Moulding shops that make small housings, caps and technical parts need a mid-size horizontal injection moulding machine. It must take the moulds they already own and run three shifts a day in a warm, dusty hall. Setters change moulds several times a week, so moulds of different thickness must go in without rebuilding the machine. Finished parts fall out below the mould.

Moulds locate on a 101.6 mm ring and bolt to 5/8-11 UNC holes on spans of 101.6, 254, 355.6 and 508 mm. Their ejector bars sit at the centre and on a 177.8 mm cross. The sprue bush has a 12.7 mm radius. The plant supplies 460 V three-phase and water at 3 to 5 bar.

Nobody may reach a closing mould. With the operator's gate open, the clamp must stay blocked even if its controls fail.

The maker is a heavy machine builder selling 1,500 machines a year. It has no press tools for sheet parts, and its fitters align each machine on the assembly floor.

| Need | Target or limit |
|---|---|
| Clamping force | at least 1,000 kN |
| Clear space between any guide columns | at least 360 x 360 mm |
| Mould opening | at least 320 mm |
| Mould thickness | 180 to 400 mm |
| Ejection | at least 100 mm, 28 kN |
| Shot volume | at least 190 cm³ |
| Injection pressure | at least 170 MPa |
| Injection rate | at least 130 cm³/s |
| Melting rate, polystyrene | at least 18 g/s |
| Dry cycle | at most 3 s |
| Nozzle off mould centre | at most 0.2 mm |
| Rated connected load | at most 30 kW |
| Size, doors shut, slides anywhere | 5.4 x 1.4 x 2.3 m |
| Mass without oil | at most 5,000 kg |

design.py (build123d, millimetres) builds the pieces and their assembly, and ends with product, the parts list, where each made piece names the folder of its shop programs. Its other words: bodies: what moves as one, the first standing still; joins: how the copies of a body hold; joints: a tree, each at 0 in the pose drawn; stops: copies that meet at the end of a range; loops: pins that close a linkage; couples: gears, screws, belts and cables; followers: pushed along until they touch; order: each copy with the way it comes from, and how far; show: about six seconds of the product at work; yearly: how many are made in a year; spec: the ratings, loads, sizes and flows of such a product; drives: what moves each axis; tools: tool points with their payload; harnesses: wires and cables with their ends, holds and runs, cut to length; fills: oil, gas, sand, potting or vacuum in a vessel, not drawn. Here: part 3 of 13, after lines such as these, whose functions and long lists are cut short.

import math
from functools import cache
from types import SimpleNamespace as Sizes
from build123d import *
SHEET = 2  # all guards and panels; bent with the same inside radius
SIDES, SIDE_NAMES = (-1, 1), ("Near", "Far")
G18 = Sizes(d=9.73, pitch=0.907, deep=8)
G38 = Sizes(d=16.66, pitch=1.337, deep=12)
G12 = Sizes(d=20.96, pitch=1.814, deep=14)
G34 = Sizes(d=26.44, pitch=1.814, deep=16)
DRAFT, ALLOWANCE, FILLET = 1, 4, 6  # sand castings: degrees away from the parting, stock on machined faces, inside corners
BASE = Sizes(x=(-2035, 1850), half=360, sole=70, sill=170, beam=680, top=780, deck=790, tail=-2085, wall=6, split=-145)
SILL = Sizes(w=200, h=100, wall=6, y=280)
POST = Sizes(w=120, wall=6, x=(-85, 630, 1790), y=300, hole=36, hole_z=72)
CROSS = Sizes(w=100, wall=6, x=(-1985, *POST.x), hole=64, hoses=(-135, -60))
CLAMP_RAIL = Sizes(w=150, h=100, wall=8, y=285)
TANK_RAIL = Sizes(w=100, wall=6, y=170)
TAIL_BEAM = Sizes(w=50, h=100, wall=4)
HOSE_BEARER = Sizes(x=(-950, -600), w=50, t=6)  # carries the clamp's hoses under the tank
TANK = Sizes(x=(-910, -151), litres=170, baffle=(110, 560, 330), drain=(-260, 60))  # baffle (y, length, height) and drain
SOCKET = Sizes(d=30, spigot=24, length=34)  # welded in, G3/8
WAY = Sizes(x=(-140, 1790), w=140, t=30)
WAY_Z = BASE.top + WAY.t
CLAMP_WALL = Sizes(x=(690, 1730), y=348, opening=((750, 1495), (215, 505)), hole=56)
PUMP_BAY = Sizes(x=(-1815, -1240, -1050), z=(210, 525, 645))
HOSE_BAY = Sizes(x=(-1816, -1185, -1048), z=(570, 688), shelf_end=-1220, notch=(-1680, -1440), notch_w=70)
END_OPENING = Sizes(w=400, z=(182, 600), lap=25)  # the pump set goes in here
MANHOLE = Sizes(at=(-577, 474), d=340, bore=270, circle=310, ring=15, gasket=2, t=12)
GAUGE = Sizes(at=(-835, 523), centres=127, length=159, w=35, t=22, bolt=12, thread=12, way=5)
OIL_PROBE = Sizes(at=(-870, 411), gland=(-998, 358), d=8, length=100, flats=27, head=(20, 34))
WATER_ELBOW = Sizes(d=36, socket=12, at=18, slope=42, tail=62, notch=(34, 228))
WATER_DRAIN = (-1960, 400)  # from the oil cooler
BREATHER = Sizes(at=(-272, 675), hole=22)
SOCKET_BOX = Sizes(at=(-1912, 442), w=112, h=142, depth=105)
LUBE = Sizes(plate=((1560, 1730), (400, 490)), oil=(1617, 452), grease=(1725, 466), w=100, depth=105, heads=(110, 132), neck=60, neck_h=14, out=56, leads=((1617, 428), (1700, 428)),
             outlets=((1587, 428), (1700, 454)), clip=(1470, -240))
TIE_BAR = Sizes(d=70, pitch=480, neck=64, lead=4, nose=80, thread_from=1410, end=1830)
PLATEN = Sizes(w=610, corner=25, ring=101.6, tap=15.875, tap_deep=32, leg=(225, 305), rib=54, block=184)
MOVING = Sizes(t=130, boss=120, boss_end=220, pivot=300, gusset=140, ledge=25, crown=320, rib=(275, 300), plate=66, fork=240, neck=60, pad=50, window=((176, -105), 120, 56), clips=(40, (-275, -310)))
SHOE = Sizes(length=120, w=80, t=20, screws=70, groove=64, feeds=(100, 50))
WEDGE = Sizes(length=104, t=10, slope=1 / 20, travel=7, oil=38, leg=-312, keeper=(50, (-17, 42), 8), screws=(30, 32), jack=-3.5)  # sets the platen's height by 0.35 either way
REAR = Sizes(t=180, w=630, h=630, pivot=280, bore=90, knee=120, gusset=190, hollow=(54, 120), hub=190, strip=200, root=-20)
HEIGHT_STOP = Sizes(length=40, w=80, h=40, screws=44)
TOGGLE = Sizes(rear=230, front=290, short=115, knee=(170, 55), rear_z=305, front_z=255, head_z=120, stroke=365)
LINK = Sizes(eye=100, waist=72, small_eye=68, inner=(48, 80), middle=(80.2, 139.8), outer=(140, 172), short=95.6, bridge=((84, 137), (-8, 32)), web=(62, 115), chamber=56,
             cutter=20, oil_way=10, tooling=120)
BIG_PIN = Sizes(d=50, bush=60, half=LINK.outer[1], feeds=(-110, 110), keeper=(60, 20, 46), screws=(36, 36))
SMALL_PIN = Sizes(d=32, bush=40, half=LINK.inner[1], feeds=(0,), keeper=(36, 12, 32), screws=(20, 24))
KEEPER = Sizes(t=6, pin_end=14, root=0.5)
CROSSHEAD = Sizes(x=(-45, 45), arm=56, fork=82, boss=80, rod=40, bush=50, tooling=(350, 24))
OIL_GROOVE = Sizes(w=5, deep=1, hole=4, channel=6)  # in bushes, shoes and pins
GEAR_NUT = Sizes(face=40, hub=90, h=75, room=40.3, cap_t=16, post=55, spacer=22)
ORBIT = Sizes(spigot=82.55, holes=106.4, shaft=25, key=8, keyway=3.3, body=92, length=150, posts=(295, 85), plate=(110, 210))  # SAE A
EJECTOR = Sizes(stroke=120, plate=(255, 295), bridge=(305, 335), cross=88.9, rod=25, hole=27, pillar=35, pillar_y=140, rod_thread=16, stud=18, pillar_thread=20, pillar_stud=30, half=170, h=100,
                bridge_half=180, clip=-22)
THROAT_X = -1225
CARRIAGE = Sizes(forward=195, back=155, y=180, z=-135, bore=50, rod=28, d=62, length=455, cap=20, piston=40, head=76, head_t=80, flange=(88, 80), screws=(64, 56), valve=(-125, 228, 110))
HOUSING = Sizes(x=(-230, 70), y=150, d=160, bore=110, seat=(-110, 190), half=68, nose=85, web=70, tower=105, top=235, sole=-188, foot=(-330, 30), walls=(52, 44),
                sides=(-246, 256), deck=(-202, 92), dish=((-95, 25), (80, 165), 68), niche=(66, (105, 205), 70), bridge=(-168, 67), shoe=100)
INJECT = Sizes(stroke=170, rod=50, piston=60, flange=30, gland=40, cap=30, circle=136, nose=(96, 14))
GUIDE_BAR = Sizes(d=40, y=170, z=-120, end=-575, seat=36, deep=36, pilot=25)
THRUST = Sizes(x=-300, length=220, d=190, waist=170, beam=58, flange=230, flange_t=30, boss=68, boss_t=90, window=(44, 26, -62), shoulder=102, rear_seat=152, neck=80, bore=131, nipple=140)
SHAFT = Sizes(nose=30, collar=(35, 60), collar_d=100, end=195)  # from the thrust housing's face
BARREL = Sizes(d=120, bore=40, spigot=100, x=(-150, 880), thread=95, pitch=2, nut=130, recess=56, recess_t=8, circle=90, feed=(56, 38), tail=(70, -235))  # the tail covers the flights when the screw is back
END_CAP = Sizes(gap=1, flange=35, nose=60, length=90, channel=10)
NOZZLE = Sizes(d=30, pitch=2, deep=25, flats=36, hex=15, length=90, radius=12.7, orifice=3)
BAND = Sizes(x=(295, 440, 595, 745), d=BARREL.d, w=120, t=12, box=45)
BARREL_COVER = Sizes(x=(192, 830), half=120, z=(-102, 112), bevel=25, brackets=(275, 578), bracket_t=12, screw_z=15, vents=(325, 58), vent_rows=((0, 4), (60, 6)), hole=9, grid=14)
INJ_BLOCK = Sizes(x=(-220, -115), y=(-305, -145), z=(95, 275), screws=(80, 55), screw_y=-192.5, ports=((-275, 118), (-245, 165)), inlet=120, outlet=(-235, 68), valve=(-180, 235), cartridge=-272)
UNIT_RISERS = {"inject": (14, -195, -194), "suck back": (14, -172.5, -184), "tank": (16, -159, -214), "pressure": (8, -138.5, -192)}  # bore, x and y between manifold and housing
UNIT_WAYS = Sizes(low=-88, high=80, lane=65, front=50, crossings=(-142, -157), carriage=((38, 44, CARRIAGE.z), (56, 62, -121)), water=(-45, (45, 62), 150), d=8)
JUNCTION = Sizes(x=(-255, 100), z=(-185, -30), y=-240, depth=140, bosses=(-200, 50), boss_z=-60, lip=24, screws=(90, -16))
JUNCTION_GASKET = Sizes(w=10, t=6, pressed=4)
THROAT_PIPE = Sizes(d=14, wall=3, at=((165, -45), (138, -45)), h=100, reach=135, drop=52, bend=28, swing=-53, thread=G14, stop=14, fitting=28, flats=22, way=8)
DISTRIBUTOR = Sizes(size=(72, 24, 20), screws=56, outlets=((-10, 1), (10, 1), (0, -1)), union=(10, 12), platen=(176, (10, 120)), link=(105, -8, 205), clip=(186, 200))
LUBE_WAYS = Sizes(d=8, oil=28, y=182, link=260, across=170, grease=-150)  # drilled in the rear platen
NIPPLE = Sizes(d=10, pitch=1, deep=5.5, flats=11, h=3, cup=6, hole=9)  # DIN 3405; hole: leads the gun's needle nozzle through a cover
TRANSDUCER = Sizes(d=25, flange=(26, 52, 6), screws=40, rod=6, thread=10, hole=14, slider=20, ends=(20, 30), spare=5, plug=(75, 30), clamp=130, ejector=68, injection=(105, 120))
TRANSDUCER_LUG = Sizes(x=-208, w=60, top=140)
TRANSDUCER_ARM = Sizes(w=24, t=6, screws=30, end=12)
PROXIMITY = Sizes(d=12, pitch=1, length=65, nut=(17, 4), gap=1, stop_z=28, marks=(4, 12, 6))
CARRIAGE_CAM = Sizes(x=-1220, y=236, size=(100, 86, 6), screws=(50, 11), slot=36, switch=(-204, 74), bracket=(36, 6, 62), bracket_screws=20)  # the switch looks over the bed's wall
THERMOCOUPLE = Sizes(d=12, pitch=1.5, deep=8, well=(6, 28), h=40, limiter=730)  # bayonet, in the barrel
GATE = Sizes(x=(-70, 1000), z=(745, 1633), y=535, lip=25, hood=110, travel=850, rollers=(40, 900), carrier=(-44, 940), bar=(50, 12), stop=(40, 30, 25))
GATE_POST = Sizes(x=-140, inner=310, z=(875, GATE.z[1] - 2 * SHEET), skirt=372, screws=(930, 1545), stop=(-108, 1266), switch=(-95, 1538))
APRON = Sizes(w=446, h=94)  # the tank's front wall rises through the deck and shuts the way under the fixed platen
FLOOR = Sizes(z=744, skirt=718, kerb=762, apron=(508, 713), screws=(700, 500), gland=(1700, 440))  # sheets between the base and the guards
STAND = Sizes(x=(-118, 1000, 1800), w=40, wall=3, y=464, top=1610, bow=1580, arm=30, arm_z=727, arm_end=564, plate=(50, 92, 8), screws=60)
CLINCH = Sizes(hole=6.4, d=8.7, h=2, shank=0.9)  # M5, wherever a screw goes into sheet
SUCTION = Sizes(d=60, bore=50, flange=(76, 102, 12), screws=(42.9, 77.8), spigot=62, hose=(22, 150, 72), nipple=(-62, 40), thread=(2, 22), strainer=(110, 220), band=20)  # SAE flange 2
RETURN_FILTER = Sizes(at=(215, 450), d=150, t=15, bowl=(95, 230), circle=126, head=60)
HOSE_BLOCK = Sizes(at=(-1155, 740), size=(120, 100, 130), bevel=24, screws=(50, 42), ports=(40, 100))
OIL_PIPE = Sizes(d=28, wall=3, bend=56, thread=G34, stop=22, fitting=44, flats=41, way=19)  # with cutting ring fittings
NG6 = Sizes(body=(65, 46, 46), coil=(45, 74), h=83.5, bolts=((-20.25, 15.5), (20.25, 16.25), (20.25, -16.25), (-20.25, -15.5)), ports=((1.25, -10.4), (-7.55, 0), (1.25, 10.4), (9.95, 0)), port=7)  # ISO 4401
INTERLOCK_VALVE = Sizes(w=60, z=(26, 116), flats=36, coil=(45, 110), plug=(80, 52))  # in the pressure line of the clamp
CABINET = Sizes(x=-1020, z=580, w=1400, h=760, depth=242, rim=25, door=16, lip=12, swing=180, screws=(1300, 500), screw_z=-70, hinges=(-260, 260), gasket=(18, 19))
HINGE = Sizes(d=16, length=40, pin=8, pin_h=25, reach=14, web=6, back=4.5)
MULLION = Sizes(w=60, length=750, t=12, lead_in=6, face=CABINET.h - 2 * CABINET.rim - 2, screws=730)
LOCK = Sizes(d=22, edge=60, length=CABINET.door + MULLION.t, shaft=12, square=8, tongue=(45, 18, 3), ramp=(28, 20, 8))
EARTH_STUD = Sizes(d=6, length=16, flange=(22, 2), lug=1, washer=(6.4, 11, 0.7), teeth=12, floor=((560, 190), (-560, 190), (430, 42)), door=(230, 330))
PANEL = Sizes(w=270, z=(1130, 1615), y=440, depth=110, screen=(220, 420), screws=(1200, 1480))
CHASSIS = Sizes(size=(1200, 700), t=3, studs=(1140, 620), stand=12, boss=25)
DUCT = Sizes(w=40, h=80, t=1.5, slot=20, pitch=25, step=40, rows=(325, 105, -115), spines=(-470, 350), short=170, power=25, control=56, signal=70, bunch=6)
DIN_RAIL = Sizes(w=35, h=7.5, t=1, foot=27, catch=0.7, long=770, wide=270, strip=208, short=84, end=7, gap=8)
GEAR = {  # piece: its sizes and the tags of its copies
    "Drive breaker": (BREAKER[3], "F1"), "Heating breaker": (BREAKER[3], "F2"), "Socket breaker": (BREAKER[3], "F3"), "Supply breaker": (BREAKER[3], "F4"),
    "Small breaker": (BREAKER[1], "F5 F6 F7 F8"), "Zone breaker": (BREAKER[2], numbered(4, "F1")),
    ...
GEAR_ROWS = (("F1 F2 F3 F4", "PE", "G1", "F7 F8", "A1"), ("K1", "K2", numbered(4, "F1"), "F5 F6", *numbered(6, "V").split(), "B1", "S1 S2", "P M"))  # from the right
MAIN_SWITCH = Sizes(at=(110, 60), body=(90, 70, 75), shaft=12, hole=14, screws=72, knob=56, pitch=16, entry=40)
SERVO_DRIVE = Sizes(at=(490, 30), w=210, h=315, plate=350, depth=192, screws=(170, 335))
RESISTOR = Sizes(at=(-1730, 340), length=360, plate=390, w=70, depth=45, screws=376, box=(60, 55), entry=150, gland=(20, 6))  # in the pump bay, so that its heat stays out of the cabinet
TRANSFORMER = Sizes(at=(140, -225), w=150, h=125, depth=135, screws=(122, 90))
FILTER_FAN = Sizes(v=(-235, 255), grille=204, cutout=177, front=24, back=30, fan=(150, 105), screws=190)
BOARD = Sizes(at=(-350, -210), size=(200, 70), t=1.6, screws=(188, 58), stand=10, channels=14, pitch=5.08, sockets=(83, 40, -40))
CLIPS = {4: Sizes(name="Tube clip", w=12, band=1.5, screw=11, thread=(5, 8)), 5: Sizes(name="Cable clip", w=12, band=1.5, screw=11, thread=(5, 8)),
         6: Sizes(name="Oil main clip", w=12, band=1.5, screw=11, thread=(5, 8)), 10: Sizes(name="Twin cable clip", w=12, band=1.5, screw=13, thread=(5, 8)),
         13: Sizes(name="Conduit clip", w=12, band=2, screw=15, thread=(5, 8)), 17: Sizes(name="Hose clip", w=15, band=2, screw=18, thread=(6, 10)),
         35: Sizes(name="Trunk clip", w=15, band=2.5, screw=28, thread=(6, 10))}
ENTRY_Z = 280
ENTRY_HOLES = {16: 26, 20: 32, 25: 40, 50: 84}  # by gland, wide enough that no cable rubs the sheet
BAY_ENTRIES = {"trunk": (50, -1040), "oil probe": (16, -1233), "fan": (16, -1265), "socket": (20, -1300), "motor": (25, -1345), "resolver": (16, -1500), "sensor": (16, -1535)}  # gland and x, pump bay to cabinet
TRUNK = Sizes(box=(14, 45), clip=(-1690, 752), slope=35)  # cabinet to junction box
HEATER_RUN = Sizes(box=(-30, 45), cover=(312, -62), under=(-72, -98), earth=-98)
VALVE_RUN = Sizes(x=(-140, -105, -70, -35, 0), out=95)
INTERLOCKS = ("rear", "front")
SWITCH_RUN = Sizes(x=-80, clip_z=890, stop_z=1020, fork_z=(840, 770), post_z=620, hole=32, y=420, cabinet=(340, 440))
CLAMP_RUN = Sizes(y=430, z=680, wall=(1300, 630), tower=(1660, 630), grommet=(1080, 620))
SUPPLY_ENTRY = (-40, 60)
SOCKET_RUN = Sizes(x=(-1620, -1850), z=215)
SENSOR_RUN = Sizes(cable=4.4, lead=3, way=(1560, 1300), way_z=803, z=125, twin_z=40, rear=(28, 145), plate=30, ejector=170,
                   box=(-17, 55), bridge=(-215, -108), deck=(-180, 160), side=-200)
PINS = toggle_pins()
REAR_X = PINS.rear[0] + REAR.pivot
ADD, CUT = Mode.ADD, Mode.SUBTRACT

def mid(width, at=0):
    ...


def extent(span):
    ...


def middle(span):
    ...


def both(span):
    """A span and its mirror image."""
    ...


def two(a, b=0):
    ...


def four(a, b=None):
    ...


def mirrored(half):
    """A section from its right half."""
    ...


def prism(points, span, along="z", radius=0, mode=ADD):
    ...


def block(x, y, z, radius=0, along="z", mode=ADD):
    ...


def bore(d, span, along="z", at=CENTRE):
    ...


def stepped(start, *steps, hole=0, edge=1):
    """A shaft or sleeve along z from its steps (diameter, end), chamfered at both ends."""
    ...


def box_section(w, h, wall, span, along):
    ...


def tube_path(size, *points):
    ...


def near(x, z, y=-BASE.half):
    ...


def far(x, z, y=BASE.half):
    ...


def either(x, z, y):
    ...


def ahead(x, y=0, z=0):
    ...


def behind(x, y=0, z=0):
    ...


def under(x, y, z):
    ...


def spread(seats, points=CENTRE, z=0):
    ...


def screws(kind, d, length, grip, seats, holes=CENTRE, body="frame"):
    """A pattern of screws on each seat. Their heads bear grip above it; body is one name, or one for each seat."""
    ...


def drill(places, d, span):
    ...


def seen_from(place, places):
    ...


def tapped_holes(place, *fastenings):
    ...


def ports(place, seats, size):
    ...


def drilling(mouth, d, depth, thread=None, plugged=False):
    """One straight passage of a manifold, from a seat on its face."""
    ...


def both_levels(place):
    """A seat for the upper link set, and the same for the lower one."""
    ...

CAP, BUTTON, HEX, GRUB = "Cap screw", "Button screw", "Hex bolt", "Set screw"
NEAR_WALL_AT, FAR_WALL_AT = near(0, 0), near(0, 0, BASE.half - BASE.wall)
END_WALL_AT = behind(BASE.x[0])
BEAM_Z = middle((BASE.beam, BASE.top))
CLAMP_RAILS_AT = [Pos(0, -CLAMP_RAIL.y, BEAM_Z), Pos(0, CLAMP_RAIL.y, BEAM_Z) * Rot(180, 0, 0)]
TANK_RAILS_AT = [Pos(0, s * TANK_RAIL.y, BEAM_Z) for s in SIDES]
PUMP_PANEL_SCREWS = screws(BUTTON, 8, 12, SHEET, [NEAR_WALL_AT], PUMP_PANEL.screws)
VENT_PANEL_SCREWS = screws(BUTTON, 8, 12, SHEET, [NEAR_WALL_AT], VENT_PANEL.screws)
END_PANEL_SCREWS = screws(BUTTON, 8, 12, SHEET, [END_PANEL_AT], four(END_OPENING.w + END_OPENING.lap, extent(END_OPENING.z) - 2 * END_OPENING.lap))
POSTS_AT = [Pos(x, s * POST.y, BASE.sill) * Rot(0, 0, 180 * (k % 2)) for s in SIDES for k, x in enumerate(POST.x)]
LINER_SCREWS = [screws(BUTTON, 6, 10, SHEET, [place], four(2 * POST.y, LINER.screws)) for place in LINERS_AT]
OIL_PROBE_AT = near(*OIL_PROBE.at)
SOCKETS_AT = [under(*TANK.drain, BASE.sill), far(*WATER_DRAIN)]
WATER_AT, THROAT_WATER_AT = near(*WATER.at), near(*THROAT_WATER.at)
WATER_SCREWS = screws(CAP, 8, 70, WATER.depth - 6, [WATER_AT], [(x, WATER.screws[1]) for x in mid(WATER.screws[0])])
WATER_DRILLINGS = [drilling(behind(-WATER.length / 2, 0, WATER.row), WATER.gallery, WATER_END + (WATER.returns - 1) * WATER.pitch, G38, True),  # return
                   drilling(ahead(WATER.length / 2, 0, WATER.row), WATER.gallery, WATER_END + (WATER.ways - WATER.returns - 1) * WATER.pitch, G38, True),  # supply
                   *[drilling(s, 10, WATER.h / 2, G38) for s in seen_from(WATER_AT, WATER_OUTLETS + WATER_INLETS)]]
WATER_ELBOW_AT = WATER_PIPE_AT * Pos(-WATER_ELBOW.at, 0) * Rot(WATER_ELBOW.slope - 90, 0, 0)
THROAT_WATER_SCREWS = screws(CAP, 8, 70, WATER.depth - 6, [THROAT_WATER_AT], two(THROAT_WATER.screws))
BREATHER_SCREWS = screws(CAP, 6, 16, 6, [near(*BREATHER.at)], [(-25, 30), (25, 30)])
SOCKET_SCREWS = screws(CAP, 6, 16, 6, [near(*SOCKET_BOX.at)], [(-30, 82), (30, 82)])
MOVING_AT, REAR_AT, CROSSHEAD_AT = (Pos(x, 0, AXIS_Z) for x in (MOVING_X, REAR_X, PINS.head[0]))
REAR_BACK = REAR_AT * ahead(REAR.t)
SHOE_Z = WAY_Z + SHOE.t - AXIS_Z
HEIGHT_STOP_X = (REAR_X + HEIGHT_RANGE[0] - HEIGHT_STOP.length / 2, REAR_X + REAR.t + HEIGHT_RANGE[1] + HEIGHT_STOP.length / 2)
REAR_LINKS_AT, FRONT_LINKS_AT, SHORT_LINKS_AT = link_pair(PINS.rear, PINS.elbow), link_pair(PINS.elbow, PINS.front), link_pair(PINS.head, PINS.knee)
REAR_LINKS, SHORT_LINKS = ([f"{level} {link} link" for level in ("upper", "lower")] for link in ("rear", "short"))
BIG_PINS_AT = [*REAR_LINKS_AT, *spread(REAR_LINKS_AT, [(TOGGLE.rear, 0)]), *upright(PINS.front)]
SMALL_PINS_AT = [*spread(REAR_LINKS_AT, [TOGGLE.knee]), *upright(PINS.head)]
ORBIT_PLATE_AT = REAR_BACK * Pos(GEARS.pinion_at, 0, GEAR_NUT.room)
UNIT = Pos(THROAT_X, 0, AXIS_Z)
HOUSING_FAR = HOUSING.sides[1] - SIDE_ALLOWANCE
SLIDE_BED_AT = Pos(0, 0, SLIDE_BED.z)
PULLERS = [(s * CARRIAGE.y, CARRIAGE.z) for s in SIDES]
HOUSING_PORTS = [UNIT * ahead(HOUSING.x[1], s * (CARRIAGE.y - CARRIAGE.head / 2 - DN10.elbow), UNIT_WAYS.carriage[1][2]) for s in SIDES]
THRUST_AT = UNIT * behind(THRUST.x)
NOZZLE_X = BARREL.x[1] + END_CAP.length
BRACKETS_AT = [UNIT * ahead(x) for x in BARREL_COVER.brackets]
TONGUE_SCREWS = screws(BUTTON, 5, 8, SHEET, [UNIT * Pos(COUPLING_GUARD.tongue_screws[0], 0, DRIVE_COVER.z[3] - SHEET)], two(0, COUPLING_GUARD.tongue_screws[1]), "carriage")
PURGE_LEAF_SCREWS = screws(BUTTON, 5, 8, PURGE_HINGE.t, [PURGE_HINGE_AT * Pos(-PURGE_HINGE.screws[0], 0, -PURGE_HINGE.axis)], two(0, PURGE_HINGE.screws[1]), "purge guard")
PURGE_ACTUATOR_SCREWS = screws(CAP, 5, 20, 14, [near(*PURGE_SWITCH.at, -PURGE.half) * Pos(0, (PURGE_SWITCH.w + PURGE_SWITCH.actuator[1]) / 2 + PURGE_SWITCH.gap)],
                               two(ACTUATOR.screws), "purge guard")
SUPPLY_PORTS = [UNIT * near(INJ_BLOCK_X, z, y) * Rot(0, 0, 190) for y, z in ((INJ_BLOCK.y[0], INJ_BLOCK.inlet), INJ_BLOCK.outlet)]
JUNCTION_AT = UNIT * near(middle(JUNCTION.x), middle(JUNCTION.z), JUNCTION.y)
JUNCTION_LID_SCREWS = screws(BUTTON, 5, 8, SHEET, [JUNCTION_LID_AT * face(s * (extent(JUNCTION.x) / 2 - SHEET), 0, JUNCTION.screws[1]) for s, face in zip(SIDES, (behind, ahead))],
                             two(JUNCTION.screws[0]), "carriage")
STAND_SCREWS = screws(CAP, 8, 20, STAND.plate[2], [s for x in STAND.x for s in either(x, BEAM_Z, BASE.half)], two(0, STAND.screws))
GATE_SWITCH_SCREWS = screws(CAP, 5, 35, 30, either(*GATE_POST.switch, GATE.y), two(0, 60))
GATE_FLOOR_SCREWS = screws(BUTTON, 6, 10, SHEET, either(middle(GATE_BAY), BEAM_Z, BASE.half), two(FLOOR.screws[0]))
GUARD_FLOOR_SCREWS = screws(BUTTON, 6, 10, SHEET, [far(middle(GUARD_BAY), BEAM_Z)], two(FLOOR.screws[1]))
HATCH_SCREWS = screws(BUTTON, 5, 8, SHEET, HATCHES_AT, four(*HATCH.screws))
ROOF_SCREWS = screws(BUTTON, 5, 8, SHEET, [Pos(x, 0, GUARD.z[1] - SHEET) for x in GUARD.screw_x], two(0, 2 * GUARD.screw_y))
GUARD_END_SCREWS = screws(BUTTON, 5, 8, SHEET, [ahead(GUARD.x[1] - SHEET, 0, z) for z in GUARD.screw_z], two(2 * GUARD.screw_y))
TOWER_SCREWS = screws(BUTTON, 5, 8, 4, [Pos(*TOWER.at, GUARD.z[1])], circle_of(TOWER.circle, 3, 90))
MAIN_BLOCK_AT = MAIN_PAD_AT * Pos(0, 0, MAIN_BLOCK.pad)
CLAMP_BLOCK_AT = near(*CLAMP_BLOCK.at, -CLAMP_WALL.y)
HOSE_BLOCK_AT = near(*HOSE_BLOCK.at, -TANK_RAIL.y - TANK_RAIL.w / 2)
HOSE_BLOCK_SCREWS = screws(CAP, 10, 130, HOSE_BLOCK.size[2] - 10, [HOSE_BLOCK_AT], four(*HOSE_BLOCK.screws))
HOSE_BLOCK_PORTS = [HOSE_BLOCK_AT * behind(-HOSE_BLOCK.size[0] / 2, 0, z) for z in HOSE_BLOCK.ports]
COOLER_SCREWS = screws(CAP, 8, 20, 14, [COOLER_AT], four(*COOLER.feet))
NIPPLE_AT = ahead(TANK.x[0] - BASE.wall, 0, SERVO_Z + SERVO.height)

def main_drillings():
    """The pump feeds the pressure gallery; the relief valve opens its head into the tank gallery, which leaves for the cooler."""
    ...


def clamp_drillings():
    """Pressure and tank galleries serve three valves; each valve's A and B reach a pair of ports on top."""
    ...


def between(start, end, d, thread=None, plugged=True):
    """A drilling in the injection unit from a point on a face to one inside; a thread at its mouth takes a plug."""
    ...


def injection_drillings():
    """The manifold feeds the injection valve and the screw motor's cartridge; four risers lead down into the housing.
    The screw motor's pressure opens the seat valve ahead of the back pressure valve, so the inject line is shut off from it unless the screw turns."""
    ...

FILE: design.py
def housing_drillings():
    """Galleries in the end walls pair the injection bores and the carriage cylinders; water runs round the feed throat."""
    h, w, (seat, deck), front = HOUSING, UNIT_WAYS, (INJ_BLOCK.z[0], HOUSING.deck[1]), HOUSING.x[1]
    near_side, far_side, valve_z = JUNCTION.y, HOUSING_FAR, CARRIAGE.valve[2]
    p, a, t, b = [(CARRIAGE.valve[0] + u, CARRIAGE.valve[1] + v) for u, v in NG6.ports]
    (big, x1, y1), (small, x2, y2), tank, pressure = UNIT_RISERS.values()
    (rear, lanes, bend), (outlet, inlet) = w.water, THROAT_PIPE.at

    def down(at, z, d, start=seat, thread=None):
        return between((*at, start), (*at, z), d, thread)

    def carriage_line(port, start, x, lane, z, reach):
        return [down(port, lane, NG6.port, valve_z), between((start, port[1], lane), (x if start < 0 else port[0], port[1], lane), NG6.port, G18),
                down((x, port[1]), lane, NG6.port, h.sole, G18), between((x, far_side, z), (x, -reach, z), NG6.port, G18)]

    return {
        "inject": [down((x1, y1), w.low, big), between((x1, far_side, w.low), (x1, y1, w.low), big, G38), down((x1, -y1), w.low, big, deck, G38)],
        "suck back": [down((x2, y2), w.lane, small), *[down((w.front, y), w.low, small, deck, G38) for y in (y2, -y2)], between((front, y2, w.lane), (x2, y2, w.lane), small, G38),
                      between((w.front, near_side, w.low), (w.front, -y2, w.low), small, G38)],
        "tank": [down(tank[1:], INJ_BLOCK.outlet[1], tank[0]), drilling(SUPPLY_PORTS[1], 20, 28, G34), between((w.crossings[1], far_side, w.high), (w.crossings[1], tank[2], w.high), w.d, G18),
                 between((h.x[0], t[1], w.high), (*t, w.high), NG6.port, G18), down(t, w.high, NG6.port, valve_z)],
        "pressure": [down(pressure[1:], w.high, pressure[0]), between((w.crossings[0], INJ_BLOCK.outlet[0], w.high), (w.crossings[0], p[1], w.high), w.d, G18),
                     between((front, p[1], w.high), (w.crossings[0], p[1], w.high), NG6.port, G18), down(p, w.high, NG6.port, valve_z)],
        "nozzle off": [*carriage_line(a, h.x[0], *w.carriage[0], CARRIAGE.y), *[between((front, *at), (w.carriage[0][0], *at), w.d) for at in PULLERS]],
        "nozzle on": [*carriage_line(b, front, *w.carriage[1], HOUSING_PORTS[1].position.Y), *[drilling(port, 12, front - w.carriage[1][0] + 8, G38) for port in HOUSING_PORTS]],
        "water": [*[between((*at, h.nose), (*at, z), w.d, THROAT_PIPE.thread, False) for at, z in zip((outlet, inlet), lanes)], between((inlet[0], h.half - 1, lanes[1]), (*inlet, lanes[1]), w.d, G18),
                  *[hole for s, z in zip(SIDES, lanes) for hole in (between((h.seat[1], -s * inlet[1], z), (rear, -s * inlet[1], z), w.d, G18), down((rear, -s * inlet[1]), z, w.d, h.top, G18))],
                  between((rear, h.half - 2, bend), (rear, inlet[1], bend), w.d, G18)],
    }


MAIN_DRILLINGS = main_drillings()
MAIN_PORTS = {name: MAIN_BLOCK_AT * hole.mouth for name, hole in MAIN_DRILLINGS.items()}
CLAMP_DRILLINGS = [hole for line in clamp_drillings().values() for hole in line]
CLAMP_FEEDS = [CLAMP_BLOCK_AT * clamp_drillings()[line][0].mouth for line in "PT"]
INTERLOCK_PORT = CLAMP_FEEDS[0] * Pos(0, 0, INTERLOCK_VALVE.z[1])
HOSE_BLOCK_FEEDS = [HOSE_BLOCK_AT * near(0, z, -HOSE_BLOCK.size[1] / 2) for z in HOSE_BLOCK.ports]
HOSE_BLOCK_DRILLINGS = [drilling(s, d, depth / 2 + 6, G34) for seats, d, depth in zip((HOSE_BLOCK_PORTS, HOSE_BLOCK_FEEDS), (19, 22), HOSE_BLOCK.size) for s in seen_from(HOSE_BLOCK_AT, seats)]
OIL_PIPE_PORTS = [MAIN_PORTS["from unit"], MAIN_PORTS["to unit"]]
OIL_PIPE_RUN = HOSE_BLOCK_FEEDS[0].position - OIL_PIPE_PORTS[0].position
OIL_PIPE_PATH = tube_path(OIL_PIPE, (-OIL_PIPE.stop, 0, 0), (OIL_PIPE_RUN.X, 0, 0), (OIL_PIPE_RUN.X, 0, OIL_PIPE_RUN.Z - OIL_PIPE.stop))
INJECTION_DRILLINGS, HOUSING_DRILLINGS = ([hole for line in table().values() for hole in line] for table in (injection_drillings, housing_drillings))

# lubrication: the rear platen's galleries feed a metering distributor on each rear link and on each side of the moving platen
DISTRIBUTOR_SCREWS = screws(CAP, 6, 40, DISTRIBUTOR.size[2], [
    *[MOVING_AT * face(DISTRIBUTOR.platen[0], z, s * MOVING.rib[1]) * Rot(0, 0, 90 + 90 * s) for s, face, z in zip(SIDES, (near, far), DISTRIBUTOR.platen[1])],
    *[link * Pos(*DISTRIBUTOR.link[:2], LINK.outer[1]) * Rot(0, 0, DISTRIBUTOR.link[2]) for link in REAR_LINKS_AT]], two(DISTRIBUTOR.screws), ["platen", "platen", *REAR_LINKS])
BAR_Y = TIE_BAR.pitch / 2
BOSS_X, GREASE_X = ((t + SHOE.feeds[0]) / 2 for t in (MOVING.t, REAR.t))
BOSS_PORTS = [place * Rot(0, 0, -90 * s) for s in SIDES for place in either(BOSS_X, s * BAR_Y, PLATEN.w / 2)]
MOVING_DRILLINGS = [*[drilling(port, LUBE_WAYS.d, PLATEN.w / 2 - BAR_Y, G18) for port in BOSS_PORTS],
                    *[drilling(under(SHOE.length / 2 + WEDGE.oil, s * BAR_Y, SHOE_Z), LUBE_WAYS.d, -SHOE_Z - BAR_Y) for s in SIDES]]  # the lower bushes' oil runs on into the shoes


def rear_drillings():
    """Oil enters under the platen and leaves for the four distributors; grease reaches the tie bars' threads and the shoes."""
    w, low, side = LUBE_WAYS, -REAR.h / 2, REAR.w / 2
    return {
        "oil": [drilling(under(w.oil, -w.y, low), w.d, w.link - low, G18), drilling(under(w.oil, w.y, low), w.d, w.across - low, G18, True)],
        "links": [drilling(place, w.d, w.oil + ALLOWANCE, G18) for place in both_levels(behind(-ALLOWANCE, -w.y, w.link))],
        "platen": [drilling(place, w.d, side + 1, G18) for place in (near(w.oil, w.across, -side) * Rot(0, 0, 200), far(w.oil, w.across, side) * Rot(0, 0, -20))],
        "grease": [drilling(under(GREASE_X, 0, low + 3), w.d, w.grease - low, G18), drilling(near(GREASE_X, w.grease, -side), w.d, side + BAR_Y, G18, True),
                   *[drilling(under(GREASE_X, s * BAR_Y, SHOE_Z), w.d, BAR_Y - SHOE_Z) for s in SIDES]],
    }


REAR_DRILLINGS = [hole for line in rear_drillings().values() for hole in line]
REAR_PORTS = {name: [REAR_AT * hole.mouth for hole in line] for name, line in rear_drillings().items()}
BIG_PIN_ENDS, SMALL_PIN_ENDS = (spread(places, z=pin.half + KEEPER.pin_end) for places, pin in ((BIG_PINS_AT, BIG_PIN), (SMALL_PINS_AT, SMALL_PIN)))
PLUG_NAMES = {G18.d: "Small plug", G38.d: "Plug"}
PLUGS = [  # size, seat, the part that it shuts, and its body
    *[(PLUG_NAMES[hole.thread.d], place * hole.mouth, host, body) for host, place, holes, body in (
        ("clamp block", CLAMP_BLOCK_AT, CLAMP_DRILLINGS, "frame"), ("mould water", WATER_AT, WATER_DRILLINGS, "frame"),
        ("housing", Pos(), HOUSING_DRILLINGS, "carriage"), ("injection block", Pos(), INJECTION_DRILLINGS, "carriage")) for hole in holes if hole.plugged],
    ("Plug", SOCKETS_AT[0] * Pos(0, 0, SOCKET.length - BASE.wall), "tank", "frame"),
    *[("Small plug", REAR_PORTS[line][1], "rear platen", "rear platen") for line in ("oil", "grease")],
    *[("Small plug", end, "crosshead", "crosshead") for end in SMALL_PIN_ENDS[2:]],
]
LUBE_ELBOWS = [  # in the order of each distributor's outlets, then those that feed the moving platen
    *[("platen", [MOVING_AT * BOSS_PORTS[2 - k], BIG_PIN_ENDS[4 + k] * Rot(0, 0, 130), MOVING_AT * BOSS_PORTS[3 * k]]) for k in (0, 1)],
    *[(link, [BIG_PIN_ENDS[2 + k] * Rot(0, 0, 200), BIG_PIN_ENDS[k] * Rot(0, 0, -40), SMALL_PIN_ENDS[k] * Rot(0, 0, 160)]) for k, link in enumerate(REAR_LINKS)],
    ("rear platen", REAR_PORTS["platen"]),
]
CROSSHEAD_DRILLINGS = [drilling(place, OIL_GROOVE.hole, CROSSHEAD.boss / 4, NIPPLE) for place in either(0, 0, BAR_Y + CROSSHEAD.boss / 2)]
THRUST_DRILLINGS = [*[drilling(face(s * (GUIDE_BAR.y + THRUST.boss / 2 + 1), GUIDE_BAR.z, THRUST.boss_t / 2), OIL_GROOVE.hole, THRUST.boss / 4, NIPPLE) for s, face in zip(SIDES, (behind, ahead))],
                    drilling(far(0, THRUST.nipple, THRUST.waist / 2), OIL_GROOVE.channel, THRUST.waist / 3, NIPPLE)]
BUSH_GREASING = [(THRUST.x - THRUST.boss_t / 2, GUIDE_BAR.z)]  # in line with the nipples when the screw is forward

# sensors
TRANSDUCERS = {  # its seat, the body that carries it and the one that it follows, the rod's reach as drawn, and the stroke
    "Clamp": Sizes(at=REAR_BACK * Pos(TRANSDUCER.clamp, 0) * Rot(0, 0, 90), on="rear platen", follows="crosshead", reach=REAR_X + REAR.t - PINS.head[0] - LINK.small_eye / 2, stroke=TOGGLE.stroke),
    "Ejector": Sizes(at=MOVING_AT * ahead(EJECTOR.bridge[1], TRANSDUCER.ejector), on="platen", follows="ejector", reach=EJECTOR.bridge[1] - EJECTOR.plate[1], stroke=EJECTOR.stroke),
    "Injection": Sizes(at=UNIT * ahead(TRANSDUCER_LUG.x, *TRANSDUCER.injection) * Rot(0, 0, 90), on="carriage", follows="ram", reach=TRANSDUCER_LUG.x - THRUST.x - TRANSDUCER_ARM.t, stroke=INJECT.stroke),
}
TRANSDUCER_SCREWS = {name: screws(CAP, 5, 20, TRANSDUCER.flange[2], [t.at], two(0, TRANSDUCER.screws), t.on) for name, t in TRANSDUCERS.items()}
TRANSDUCER_ARM_SCREWS = screws(CAP, 6, 16, TRANSDUCER_ARM.t, [UNIT * ahead(THRUST.x, TRANSDUCER.injection[0])], two(0, TRANSDUCER_ARM.screws), "ram")
CARRIAGE_CAM_SCREWS = screws(CAP, 6, 16, CARRIAGE_CAM.size[2], [SLIDE_BED_AT * far(CARRIAGE_CAM.x, CARRIAGE_CAM.screws[1], CARRIAGE_CAM.y)], two(CARRIAGE_CAM.screws[0]))
SWITCH_BRACKET_SCREWS = screws(CAP, 6, 16, CARRIAGE_CAM.bracket[1], [SLIDE_BED_AT * far(THROAT_X + CARRIAGE_CAM.switch[0], CARRIAGE_CAM.switch[1], HOUSING_FAR)],
                               [(x, CARRIAGE_CAM.bracket[2]) for x in mid(CARRIAGE_CAM.bracket_screws)], "carriage")
SPEED_SWITCH_Z = SHAFT.collar[1] - 11
SWITCHES = {  # the face that it is locked against, and how far its tip lies behind that
    "thinnest": (behind(HEIGHT_STOP_X[0] - HEIGHT_STOP.length / 2, CLAMP_RAIL.y, WAY_Z + PROXIMITY.stop_z), HEIGHT_STOP.length - PROXIMITY.gap),
    "thickest": (ahead(HEIGHT_STOP_X[1] + HEIGHT_STOP.length / 2, CLAMP_RAIL.y, WAY_Z + PROXIMITY.stop_z), HEIGHT_STOP.length - PROXIMITY.gap),
    "carriage": (SWITCH_BRACKET_SCREWS.seats[0] * Pos(0, 0, CARRIAGE_CAM.bracket[1]), 2 * CARRIAGE_CAM.bracket[1]),
    "speed": (THRUST_AT * far(0, SPEED_SWITCH_Z, THRUST.d / 2), (THRUST.d - SHAFT.collar_d) / 2 - PROXIMITY.gap),
}
SWITCH_BODIES = ["frame", "frame", "carriage", "ram"]
BARREL_WELLS = [drilling(UNIT * near(x, 0, -BARREL.d / 2), *THERMOCOUPLE.well, THERMOCOUPLE) for x in (*[x + BAND.w / 2 for x in BAND.x], THERMOCOUPLE.limiter)]
SMALL_WELLS = [UNIT * near(BARREL.x[1] + END_CAP.flange / 2, 0, -BARREL.d / 2), UNIT * Rot(60, 0, 0) * Pos(NOZZLE_X + (NOZZLE.hex + 1) / 2, 0, NOZZLE.flats / 2)]

# cabinet and operator panel
CABINET_AT = far(CABINET.x, CABINET.z)
CABINET_SCREWS = screws(BUTTON, 8, 12, SHEET, [CABINET_AT * Pos(0, CABINET.screw_z)], four(*CABINET.screws))
TANK_CAPS_AT = [p * under(0, 0, -SHEET - BASE.wall - WATER_ELBOW.socket) for p in CABINET_SCREWS.places if p.position.X > TANK.x[0]]  # welded over the holes that end in the tank
CABINET_FRONT = CABINET_AT * Pos(0, 0, CABINET.depth)
MULLION_SCREWS = screws(BUTTON, 6, 10, SHEET, spread([CABINET_FRONT], z=-SHEET), two(0, MULLION.screws))
DOORS = ("left door", "right door")
DOOR_W = CABINET.w / 2 - 2
DOORS_AT = [CABINET_AT * Rot(0, 0, a) * Pos((CABINET.w - DOOR_W) / 2, 0, CABINET.depth + CABINET.door) for a in (0, 180)]
HINGES_AT, HINGE_EYES_AT = ([Pos(CABINET.x + s * (CABINET.w / 2 + HINGE.reach), BASE.half + CABINET.depth - HINGE.back, CABINET.z + z) * Rot(0, 0, a) for s, a in zip(SIDES, angles) for z in CABINET.hinges]
                            for angles in ((270, 180), (0, 90)))
LOCKS = ("left lock", "right lock")
LOCKS_AT = spread(DOORS_AT, [(LOCK.edge - DOOR_W / 2, 0)])
EARTH_STUDS_AT = [*[CABINET_AT * far(*p, SHEET - CABINET.h / 2) for p in EARTH_STUD.floor], *[door * under(EARTH_STUD.door[0], s * EARTH_STUD.door[1], -SHEET) for door, s in zip(DOORS_AT, SIDES)]]
MAIN_SWITCH_AT = CABINET_AT * ahead(CABINET.w / 2 - SHEET, *MAIN_SWITCH.at)
MAIN_SWITCH_SCREWS = screws(BUTTON, 5, 8, SHEET, [MAIN_SWITCH_AT], two(MAIN_SWITCH.screws))
FAN_SCREWS = screws(BUTTON, 5, 8, 3, [CABINET_AT * face(-s * CABINET.w / 2, v, CABINET.depth / 2) for s, face, v in zip(SIDES, (ahead, behind), FILTER_FAN.v)], two(FILTER_FAN.screws, FILTER_FAN.screws))
PANEL_AT = near(GATE_POST.x - PANEL.w / 2, middle(PANEL.z), PANEL.y)
PANEL_FRONT_AT = far(GATE_POST.x - PANEL.w / 2, middle(PANEL.z), PANEL.y + PANEL.depth)
PANEL_SCREWS = screws(BUTTON, 6, 10, 2 * SHEET, [behind(GATE_POST.x + SHEET, STAND.y)], [(0, z) for z in PANEL.screws])
TERMINAL_SCREWS = screws(BUTTON, 5, 8, SHEET, [PANEL_FRONT_AT * s for s in either(0, -12, extent(PANEL.z) / 2 - SHEET)], two(180))

# switchgear
CHASSIS_AT = CABINET_AT * Pos(0, 0, SHEET + CHASSIS.stand + CHASSIS.t)
CHASSIS_SCREWS = screws(BUTTON, 8, 12, CHASSIS.t, spread([CHASSIS_AT], z=-CHASSIS.t), four(*CHASSIS.studs))
SERVO_DRIVE_SCREWS = screws(BUTTON, 6, 10, 3, spread([CHASSIS_AT], [SERVO_DRIVE.at]), four(*SERVO_DRIVE.screws))
RESISTOR_SCREWS = screws(BUTTON, 5, 8, 3, [near(*RESISTOR.at, BASE.half - BASE.wall)], two(RESISTOR.screws))
RESISTOR_ENTRY = (RESISTOR.at[0] + RESISTOR.entry, RESISTOR.at[1])

TRANSFORMER_SCREWS = screws(BUTTON, 6, 10, 3, spread([CHASSIS_AT], [TRANSFORMER.at]), four(*TRANSFORMER.screws))
BOARD_AT = CHASSIS_AT * Pos(*BOARD.at, BOARD.stand)
BOARD_SCREWS = screws(BUTTON, 3, 6, BOARD.t, [BOARD_AT], four(*BOARD.screws))
DUCTS = {"Duct": (extent(DUCT.spines) - DUCT.w, spread([CHASSIS_AT], [(middle(DUCT.spines), v) for v in DUCT.rows])),
         "Upright duct": (DUCT.w - extent(DUCT.rows), [CHASSIS_AT * Pos(u, middle(DUCT.rows)) * Rot(0, 0, 90) for u in DUCT.spines]),
         "Short duct": (DUCT.short, [CHASSIS_AT * Pos(DUCT.spines[1] + (DUCT.w + DUCT.short) / 2, DUCT.rows[0])])}
DUCT_SCREWS = {name: screws(BUTTON, 5, 8, DUCT.t, seats, two(length - 2 * DUCT.w)) for name, (length, seats) in DUCTS.items()}
GEAR_RAILS_AT = spread([CHASSIS_AT], [(middle(DUCT.spines), middle(pair)) for pair in zip(DUCT.rows, DUCT.rows[1:])])
# terminal rows: the junction box's; in the cabinet those for the injection unit, the interlocks, the clamp and the pump bay
STRIPS_AT = {"X0": JUNCTION_AT * Pos(-10, -4, SHEET), "X1": CHASSIS_AT * Pos(-86, -185), "X2": CHASSIS_AT * Pos(-550, -185) * Rot(0, 0, -90),
             "X3": CHASSIS_AT * Pos(-550, 130) * Rot(0, 0, -90), "X4": CHASSIS_AT * Pos(270, -185)}
RAILS = {  # length, seats, the bodies that carry them, and the distances between their screws
    "Gear rail": (DIN_RAIL.long, GEAR_RAILS_AT, "frame", (DIN_RAIL.long - 2 * DIN_RAIL.end, 0)),
    "Long rail": (DIN_RAIL.wide, [STRIPS_AT["X0"], STRIPS_AT["X1"]], ["carriage", "frame"], (150,)),
    "Terminal rail": (DIN_RAIL.strip, [STRIPS_AT["X2"], STRIPS_AT["X3"]], "frame", (DIN_RAIL.strip - 2 * DIN_RAIL.end,)),
    "Short rail": (DIN_RAIL.short, [STRIPS_AT["X4"]], "frame", (DIN_RAIL.short - 2 * DIN_RAIL.end,)),
}
DIN_RAIL_SCREWS = {name: screws(BUTTON, 5, 8, DIN_RAIL.t, seats, sorted({p for apart in spans for p in two(apart)}), body) for name, (_, seats, body, spans) in RAILS.items()}


def lined_up():
    """Each tag's copy, sizes and place; the units of a group stand side by side."""
    units = {tag: Sizes(copy=f"{name}-{k + 1}", size=size) for name, (size, tags) in GEAR.items() for k, tag in enumerate(tags.split())}
    for rail, groups in zip(GEAR_RAILS_AT, GEAR_ROWS):
        x = DIN_RAIL.long / 2
        for tags in groups:
            x -= DIN_RAIL.gap
            for unit in (units[tag] for tag in tags.split()):
                unit.place = rail * Pos(x - unit.size.w / 2, 0)
                x -= unit.size.w
    for tag, place in STRIPS_AT.items():
        units[tag].place = place
    return units


UNITS = lined_up()
COMBS_AT = [UNITS[tag].place * Pos(UNITS[tag].size.w / 2, UNITS[tag].size.h / 2) for tag in ("F1", "F11")]

# wiring
JUNCTION_SIZE = (extent(JUNCTION.x) - 2 * SHEET, extent(JUNCTION.z) - 2 * SHEET - 1)
JUNCTION_RIM = JUNCTION.depth - SHEET - JUNCTION_GASKET.pressed
CABINET_END = CABINET.x + CABINET.w / 2
TERMINAL_CABLE = (CABINET_END - 50, PANEL.y + 28)
GLANDS_AT = {  # name: size, seat, and the piece that it sits in
    "box trunk": (50, JUNCTION_AT * behind(-JUNCTION_SIZE[0] / 2, *TRUNK.box), "Junction box"),
    "box heaters": (40, JUNCTION_AT * ahead(JUNCTION_SIZE[0] / 2, *HEATER_RUN.box), "Junction box"),
    **{f"box coil {k}": (16, JUNCTION_AT * far(x, VALVE_RUN.out, JUNCTION_SIZE[1] / 2), "Junction box") for k, x in enumerate(VALVE_RUN.x)},
    "box sensors": (20, JUNCTION_AT * far(*SENSOR_RUN.box, JUNCTION_SIZE[1] / 2), "Junction box"),
    "cover": (40, UNIT * near(*HEATER_RUN.cover, -BARREL_COVER.half), "Barrel cover"),
    "supply": (40, CABINET_AT * ahead(CABINET.w / 2, *SUPPLY_ENTRY), "Left cabinet side"),
    **{name: (25, ahead(CABINET_END, SWITCH_RUN.y, z), "Right cabinet side") for name, z in zip(INTERLOCKS, SWITCH_RUN.cabinet)},
    "clamp": (50, ahead(CABINET_END, CLAMP_RUN.y, CLAMP_RUN.z), "Right cabinet side"),
    "terminal": (16, Pos(*TERMINAL_CABLE, CABINET.z + CABINET.h / 2), "Cabinet"),
    "panel": (16, under(*TERMINAL_CABLE, PANEL.z[0]), "Panel box"),
    "floor": (20, under(*FLOOR.gland, FLOOR.z - SHEET), "Guard floor"),
    **{name: (d, near(x, ENTRY_Z, BASE.half - BASE.wall), "Far wall") for name, (d, x) in BAY_ENTRIES.items()},
    "tank": (16, near(*OIL_PROBE.gland), "Near wall"),
    "clamp bay": (50, far(*CLAMP_RUN.wall, CLAMP_WALL.y), "Far clamp wall"),
    "tower": (20, far(*CLAMP_RUN.tower, CLAMP_WALL.y), "Far clamp wall"),
}
TANK_RAIL_FACE = -TANK_RAIL.y - TANK_RAIL.w / 2
CLIPS_AT = {  # name: size, seat (what it holds runs along y), and the piece that it is screwed to
    "trunk": (35, near(*TRUNK.clip, TANK_RAIL_FACE) * Rot(0, 0, -90 - TRUNK.slope), "Tank rail"),
    **{arm.lower(): (35, under(x, CLAMP_RUN.y, STAND.arm_z - STAND.arm / 2) * Rot(0, 0, -90), arm) for arm, x in zip(("Gate arm", "Guard arm"), STAND.x)},
    **{f"{run} gate": (13, place * Rot(0, 0, a), f"{side} gate post") for run, side, place, a in zip(INTERLOCKS, SIDE_NAMES, either(SWITCH_RUN.x, SWITCH_RUN.clip_z, GATE.y), (180, 0))},
    **{f"{run} stop": (5, ahead(STAND.x[0] + STAND.w / 2, s * (STAND.y + CLIPS[5].screw), SWITCH_RUN.stop_z) * Rot(0, 0, 90 + 90 * s), "Guard stand") for run, s in zip(INTERLOCKS, SIDES)},
    **{f"socket {k}": (13, near(x, SOCKET_RUN.z, BASE.half - BASE.wall) * Rot(0, 0, 90), "Far wall") for k, x in enumerate(SOCKET_RUN.x, 1)},
    "oil main": (6, under(*LUBE.clip, BEAM_Z - CLAMP_RAIL.h / 2), "Clamp rail"),
    **{f"way {k}": (5, far(x, SENSOR_RUN.way_z, CLAMP_RAIL.y + WAY.w / 2) * Rot(0, 0, -90), "Way") for k, x in enumerate(SENSOR_RUN.way, 1)},
    "twin": (10, REAR_AT * far(SENSOR_RUN.rear[1], SENSOR_RUN.twin_z, REAR.w / 2), "Rear platen"),
    "rear": (5, REAR_AT * far(SENSOR_RUN.rear[0], SENSOR_RUN.z, REAR.w / 2) * Rot(0, 0, 90), "Rear platen"),
    "motor plate": (5, ORBIT_PLATE_AT * far(SENSOR_RUN.plate, GEAR_NUT.cap_t / 2, ORBIT.plate[1] / 2), "Height motor plate"),
    "platen": (5, MOVING_AT * ahead(MOVING.boss_end, middle(MOVING.rib), SENSOR_RUN.z) * Rot(0, 0, 90), "Moving platen"),
    "ejector": (5, MOVING_AT * Pos(middle(EJECTOR.bridge), SENSOR_RUN.ejector, EJECTOR.h / 2) * Rot(0, 0, -90), "Ejector bridge"),
    **{f"platen hose {k}": (17, MOVING_AT * near(MOVING.clips[0], z, -PLATEN.w / 2) * Rot(0, 0, a), "Moving platen") for k, z, a in zip((1, 2), MOVING.clips[1], (90, -90))},
    "bridge hose": (17, MOVING_AT * near(middle(EJECTOR.bridge), EJECTOR.clip, -EJECTOR.bridge_half) * Rot(0, 0, -90), "Ejector bridge"),
    **{f"oil tube {k}": (4, MOVING_AT * place, "Moving platen") for k, place in enumerate(both_levels(near(*DISTRIBUTOR.clip, -MOVING.rib[1]) * Rot(0, 0, 180)), 1)},
    "bridge": (5, UNIT * Pos(*SENSOR_RUN.bridge, HOUSING.deck[1]) * Rot(0, 0, -90), "Injection housing"),
    "deck": (5, UNIT * Pos(*SENSOR_RUN.deck, HOUSING.deck[1]) * Rot(0, 0, 180), "Injection housing"),
    "side": (5, UNIT * far(SENSOR_RUN.side, 0, HOUSING_FAR), "Injection housing"),
}
CLIP_BODIES = {"Rear platen": "rear platen", "Height motor plate": "rear platen", "Moving platen": "platen", "Ejector bridge": "platen", "Injection housing": "carriage"}
CLIP_SCREWS = {name: screws(BUTTON, *CLIPS[d].thread, CLIPS[d].band, [place], [(CLIPS[d].screw, 0)], CLIP_BODIES.get(host, "frame")) for name, (d, place, host) in CLIPS_AT.items()}
BARREL_EARTH_SCREW = screws(BUTTON, 5, 8, EARTH_STUD.lug, [BRACKETS_AT[0] * Pos(HEATER_RUN.earth, BARREL_COVER.screw_z, BARREL_COVER.bracket_t / 2)], body="carriage")


def nut_seats(*fastenings):
    return [p * under(0, 0, -f.grip - SHEET) for f in fastenings for p in f.places]


CLINCH_NUTS_AT = {
    **{f"{side} {name}": [p for p in nut_seats(*lot) if s * p.position.Y > 0] for s, side in zip(SIDES, SIDE_NAMES)
       for name, lot in (("gate post", (GATE_SWITCH_SCREWS, *(CLIP_SCREWS[f"{run} gate"] for run in INTERLOCKS))), ("guard", (HATCH_SCREWS, ROOF_SCREWS, GUARD_END_SCREWS)))},
    "Purge guard": nut_seats(PURGE_LEAF_SCREWS, PURGE_ACTUATOR_SCREWS), "Guard roof": nut_seats(TOWER_SCREWS), "Left cabinet side": nut_seats(FAN_SCREWS)[:2], "Right cabinet side": nut_seats(FAN_SCREWS)[2:],
    "Junction box": nut_seats(JUNCTION_LID_SCREWS), "Junction back": nut_seats(DIN_RAIL_SCREWS["Long rail"])[:2],
    "Coupling guard": nut_seats(TONGUE_SCREWS),
}
CLINCHED = [(host, p) for host, places in CLINCH_NUTS_AT.items() for p in places]
CLINCH_BODIES = {**dict.fromkeys(("Junction box", "Junction back", "Coupling guard"), "carriage"), "Purge guard": "purge guard"}


def clinch_holes(place, piece):
    drill(seen_from(place, CLINCH_NUTS_AT[piece]), CLINCH.hole, (-SHEET, 0))


def gland_holes(place, piece):
    """Plate is tapped for its glands; in sheet they have a lock nut."""
    for d, where, host in GLANDS_AT.values():
        if host == piece:
            drill(seen_from(place, [where]), *((d, (-BASE.wall, 0)) if "wall" in piece else (d + 0.2, (-SHEET, 0))))


def clips_on(piece):
    return [name for name, (*_, host) in CLIPS_AT.items() if host == piece]


def clip_screws(piece):
    return [CLIP_SCREWS[name] for name in clips_on(piece)]


def entry_holes(place):
    """The cables from the pump bay pass the cabinet's back and its chassis."""
    for d, x in BAY_ENTRIES.values():
        drill(seen_from(place, [far(x, ENTRY_Z)]), ENTRY_HOLES[d], (0, 30))
    drill(seen_from(place, [far(*RESISTOR_ENTRY)]), ENTRY_HOLES[RESISTOR.gland[0]], (0, 30))


# ---------------------------------------------------------------- base weldment
def make_sill():
    with BuildPart() as sill:
        box_section(SILL.w, SILL.h, SILL.wall, BASE.x, "x")
    return sill.part


def make_cross_member():
    with BuildPart() as member:
        box_section(CROSS.w, CROSS.w, CROSS.wall, mid(2 * SILL.y - SILL.w), "y")
        bore(CROSS.hole, mid(CROSS.w), "x", [(y, 0) for y in CROSS.hoses])
    return member.part


def make_upper_cross_member():
    with BuildPart() as member:
        box_section(CROSS.w, CROSS.w, CROSS.wall, mid(2 * CLAMP_RAIL.y - CLAMP_RAIL.w), "y")
    return member.part


def make_base_post():
    with BuildPart() as post:
        box_section(POST.w, POST.w, POST.wall, (0, BASE.beam - BASE.sill), "z")
        tapped_holes(POSTS_AT[0], LINER_SCREWS[0])
    return post.part


def make_cable_post():
    with BuildPart() as post:
        add(make_base_post())
        bore(POST.hole, mid(POST.w), "y", [(0, POST.hole_z)])  # for a lifting bar
        bore(SWITCH_RUN.hole, mid(POST.w), "y", [(0, SWITCH_RUN.post_z - BASE.sill)])
    return post.part


def make_clamp_rail():
    with BuildPart() as rail:
        box_section(CLAMP_RAIL.w, CLAMP_RAIL.h, CLAMP_RAIL.wall, (BASE.split, BASE.x[1]), "x")
        tapped_holes(CLAMP_RAILS_AT[0], *clip_screws("Clamp rail"))
        tapped_holes(CLAMP_RAILS_AT[1], STAND_SCREWS, GATE_FLOOR_SCREWS, GUARD_FLOOR_SCREWS)
    return rail.part


def make_tank_rail():  # drilled for the near side
    with BuildPart() as rail:
        box_section(TANK_RAIL.w, TANK_RAIL.w, TANK_RAIL.wall, (BASE.x[0] + BASE.wall, TANK.x[1]), "x")
        tapped_holes(TANK_RAILS_AT[0], HOSE_BLOCK_SCREWS, *clip_screws("Tank rail"))
    return rail.part


def make_tail_beam():
    with BuildPart() as beam:
        box_section(TAIL_BEAM.w, TAIL_BEAM.h, TAIL_BEAM.wall, mid(2 * (BASE.half - BASE.wall)), "y")
    return beam.part


def make_hose_bearer():
    with BuildPart() as bar:
        prism(four(HOSE_BEARER.w, 2 * SILL.y - SILL.w), (0, HOSE_BEARER.t))
    return bar.part


def side_wall():
    prism([(BASE.x[0], BASE.sill), (BASE.split, BASE.sill), (BASE.split, BASE.top), (BASE.tail, BASE.top), (BASE.tail, BASE.beam), (BASE.x[0], BASE.beam)], (-BASE.wall, 0))


def water_notch(span, low):
    """Where the cooler's water hose enters the base."""
    w, top = WATER_ELBOW.notch
    block(mid(w, WATER_ELBOW_AT.position.X), (low, top), span, 10, mode=CUT)


def make_near_wall():
    with BuildPart() as wall:
        side_wall()
        (x0, x1, x2), (z0, z1, z2) = PUMP_BAY.x, PUMP_BAY.z
        prism([(x0, z0), (x2, z0), (x2, z1), (x1, z1), (x1, z2), (x0, z2)], (-BASE.wall, 0), radius=6, mode=CUT)
        (x0, x1, x2), (z0, z1) = HOSE_BAY.x, HOSE_BAY.z
        prism([(x0, BASE.top), (x0, z1, 6), (x1, z1, 6), (x1, z0, 6), (x2, z0, 6), (x2, BASE.top)], (-BASE.wall, 0), mode=CUT)
        bore(MANHOLE.bore, (-BASE.wall, 0), at=[MANHOLE.at])
        bore(GAUGE.bolt, (-BASE.wall, 0), at=[(GAUGE.at[0], z) for z in mid(GAUGE.centres, GAUGE.at[1])])
        bore(BREATHER.hole, (-BASE.wall, 0), at=[BREATHER.at, SOCKET_BOX.at])
        water_notch((-BASE.wall, 0), BASE.sill + 14)
        ports(NEAR_WALL_AT, [OIL_PROBE_AT], G12)
        gland_holes(NEAR_WALL_AT, "Near wall")
        tapped_holes(NEAR_WALL_AT, PUMP_PANEL_SCREWS, VENT_PANEL_SCREWS, WATER_SCREWS, THROAT_WATER_SCREWS, BREATHER_SCREWS, SOCKET_SCREWS)
    return wall.part


def make_far_wall():
    with BuildPart() as wall:
        side_wall()
        gland_holes(FAR_WALL_AT, "Far wall")
        bore(SOCKET.spigot + 0.4, (-BASE.wall, 0), at=[WATER_DRAIN])
        bore(RESISTOR.gland[0] + 1, (-BASE.wall, 0), at=[RESISTOR_ENTRY])
        tapped_holes(FAR_WALL_AT, CABINET_SCREWS, COOLER_SCREWS, RESISTOR_SCREWS, *clip_screws("Far wall"))
    return wall.part


def bulkhead():
    block(mid(2 * (BASE.half - BASE.wall)), (BASE.sill, BASE.top), (-BASE.wall, 0))


def make_tank_front_wall():
    with BuildPart() as wall:
        bulkhead()
        prism(mirrored([(APRON.w / 2, BASE.top), (APRON.w / 2, BASE.deck + APRON.h, FILLET)]), (-BASE.wall, 0))
    return wall.part


def make_tank_rear_wall():
    with BuildPart() as wall:
        bulkhead()
        for y0, y1 in both(mid(TANK_RAIL.w, TANK_RAIL.y)):
            prism([(y0, BASE.top), (y0, BASE.beam, 2 * TANK_RAIL.wall), (y1, BASE.beam, 2 * TANK_RAIL.wall), (y1, BASE.top)], (-BASE.wall, 0), mode=CUT)
        bore(SUCTION.d + 0.4, (-BASE.wall, 0), at=[(0, NIPPLE_AT.position.Z)])
        bore(RETURN_FILTER.bowl[0] + 3, (-BASE.wall, 0), at=[RETURN_FILTER.at])
    return wall.part


def make_end_wall():
    with BuildPart() as wall:
        bulkhead()
        block(mid(END_OPENING.w), END_OPENING.z, (-BASE.wall, 0), 10, mode=CUT)
        tapped_holes(END_WALL_AT, END_PANEL_SCREWS)
    return wall.part


def make_tank_floor():
    with BuildPart() as floor:
        block(TANK.x, mid(2 * (BASE.half - BASE.wall)), (0, BASE.wall))
        bore(SOCKET.spigot + 0.4, (0, BASE.wall), at=[TANK.drain])
    return floor.part


def make_tank_baffle():  # returning oil goes round it to the strainer
    with BuildPart() as baffle:
        _, length, h = TANK.baffle
        prism([(30, 0), (length, 0), (length, h, 20), (0, h), (0, 30)], mid(BASE.wall))
    return baffle.part


def make_weld_socket():
    with BuildPart() as socket:
        stepped(-BASE.wall, (SOCKET.spigot, 0), (SOCKET.d, SOCKET.length - BASE.wall), hole=G38.d, edge=0.5)
    return socket.part


def make_suction_nipple():
    with BuildPart() as nipple:
        stepped(SUCTION.nipple[0], (SUCTION.d, SUCTION.nipple[1]), hole=SUCTION.bore, edge=1.5)
    return nipple.part
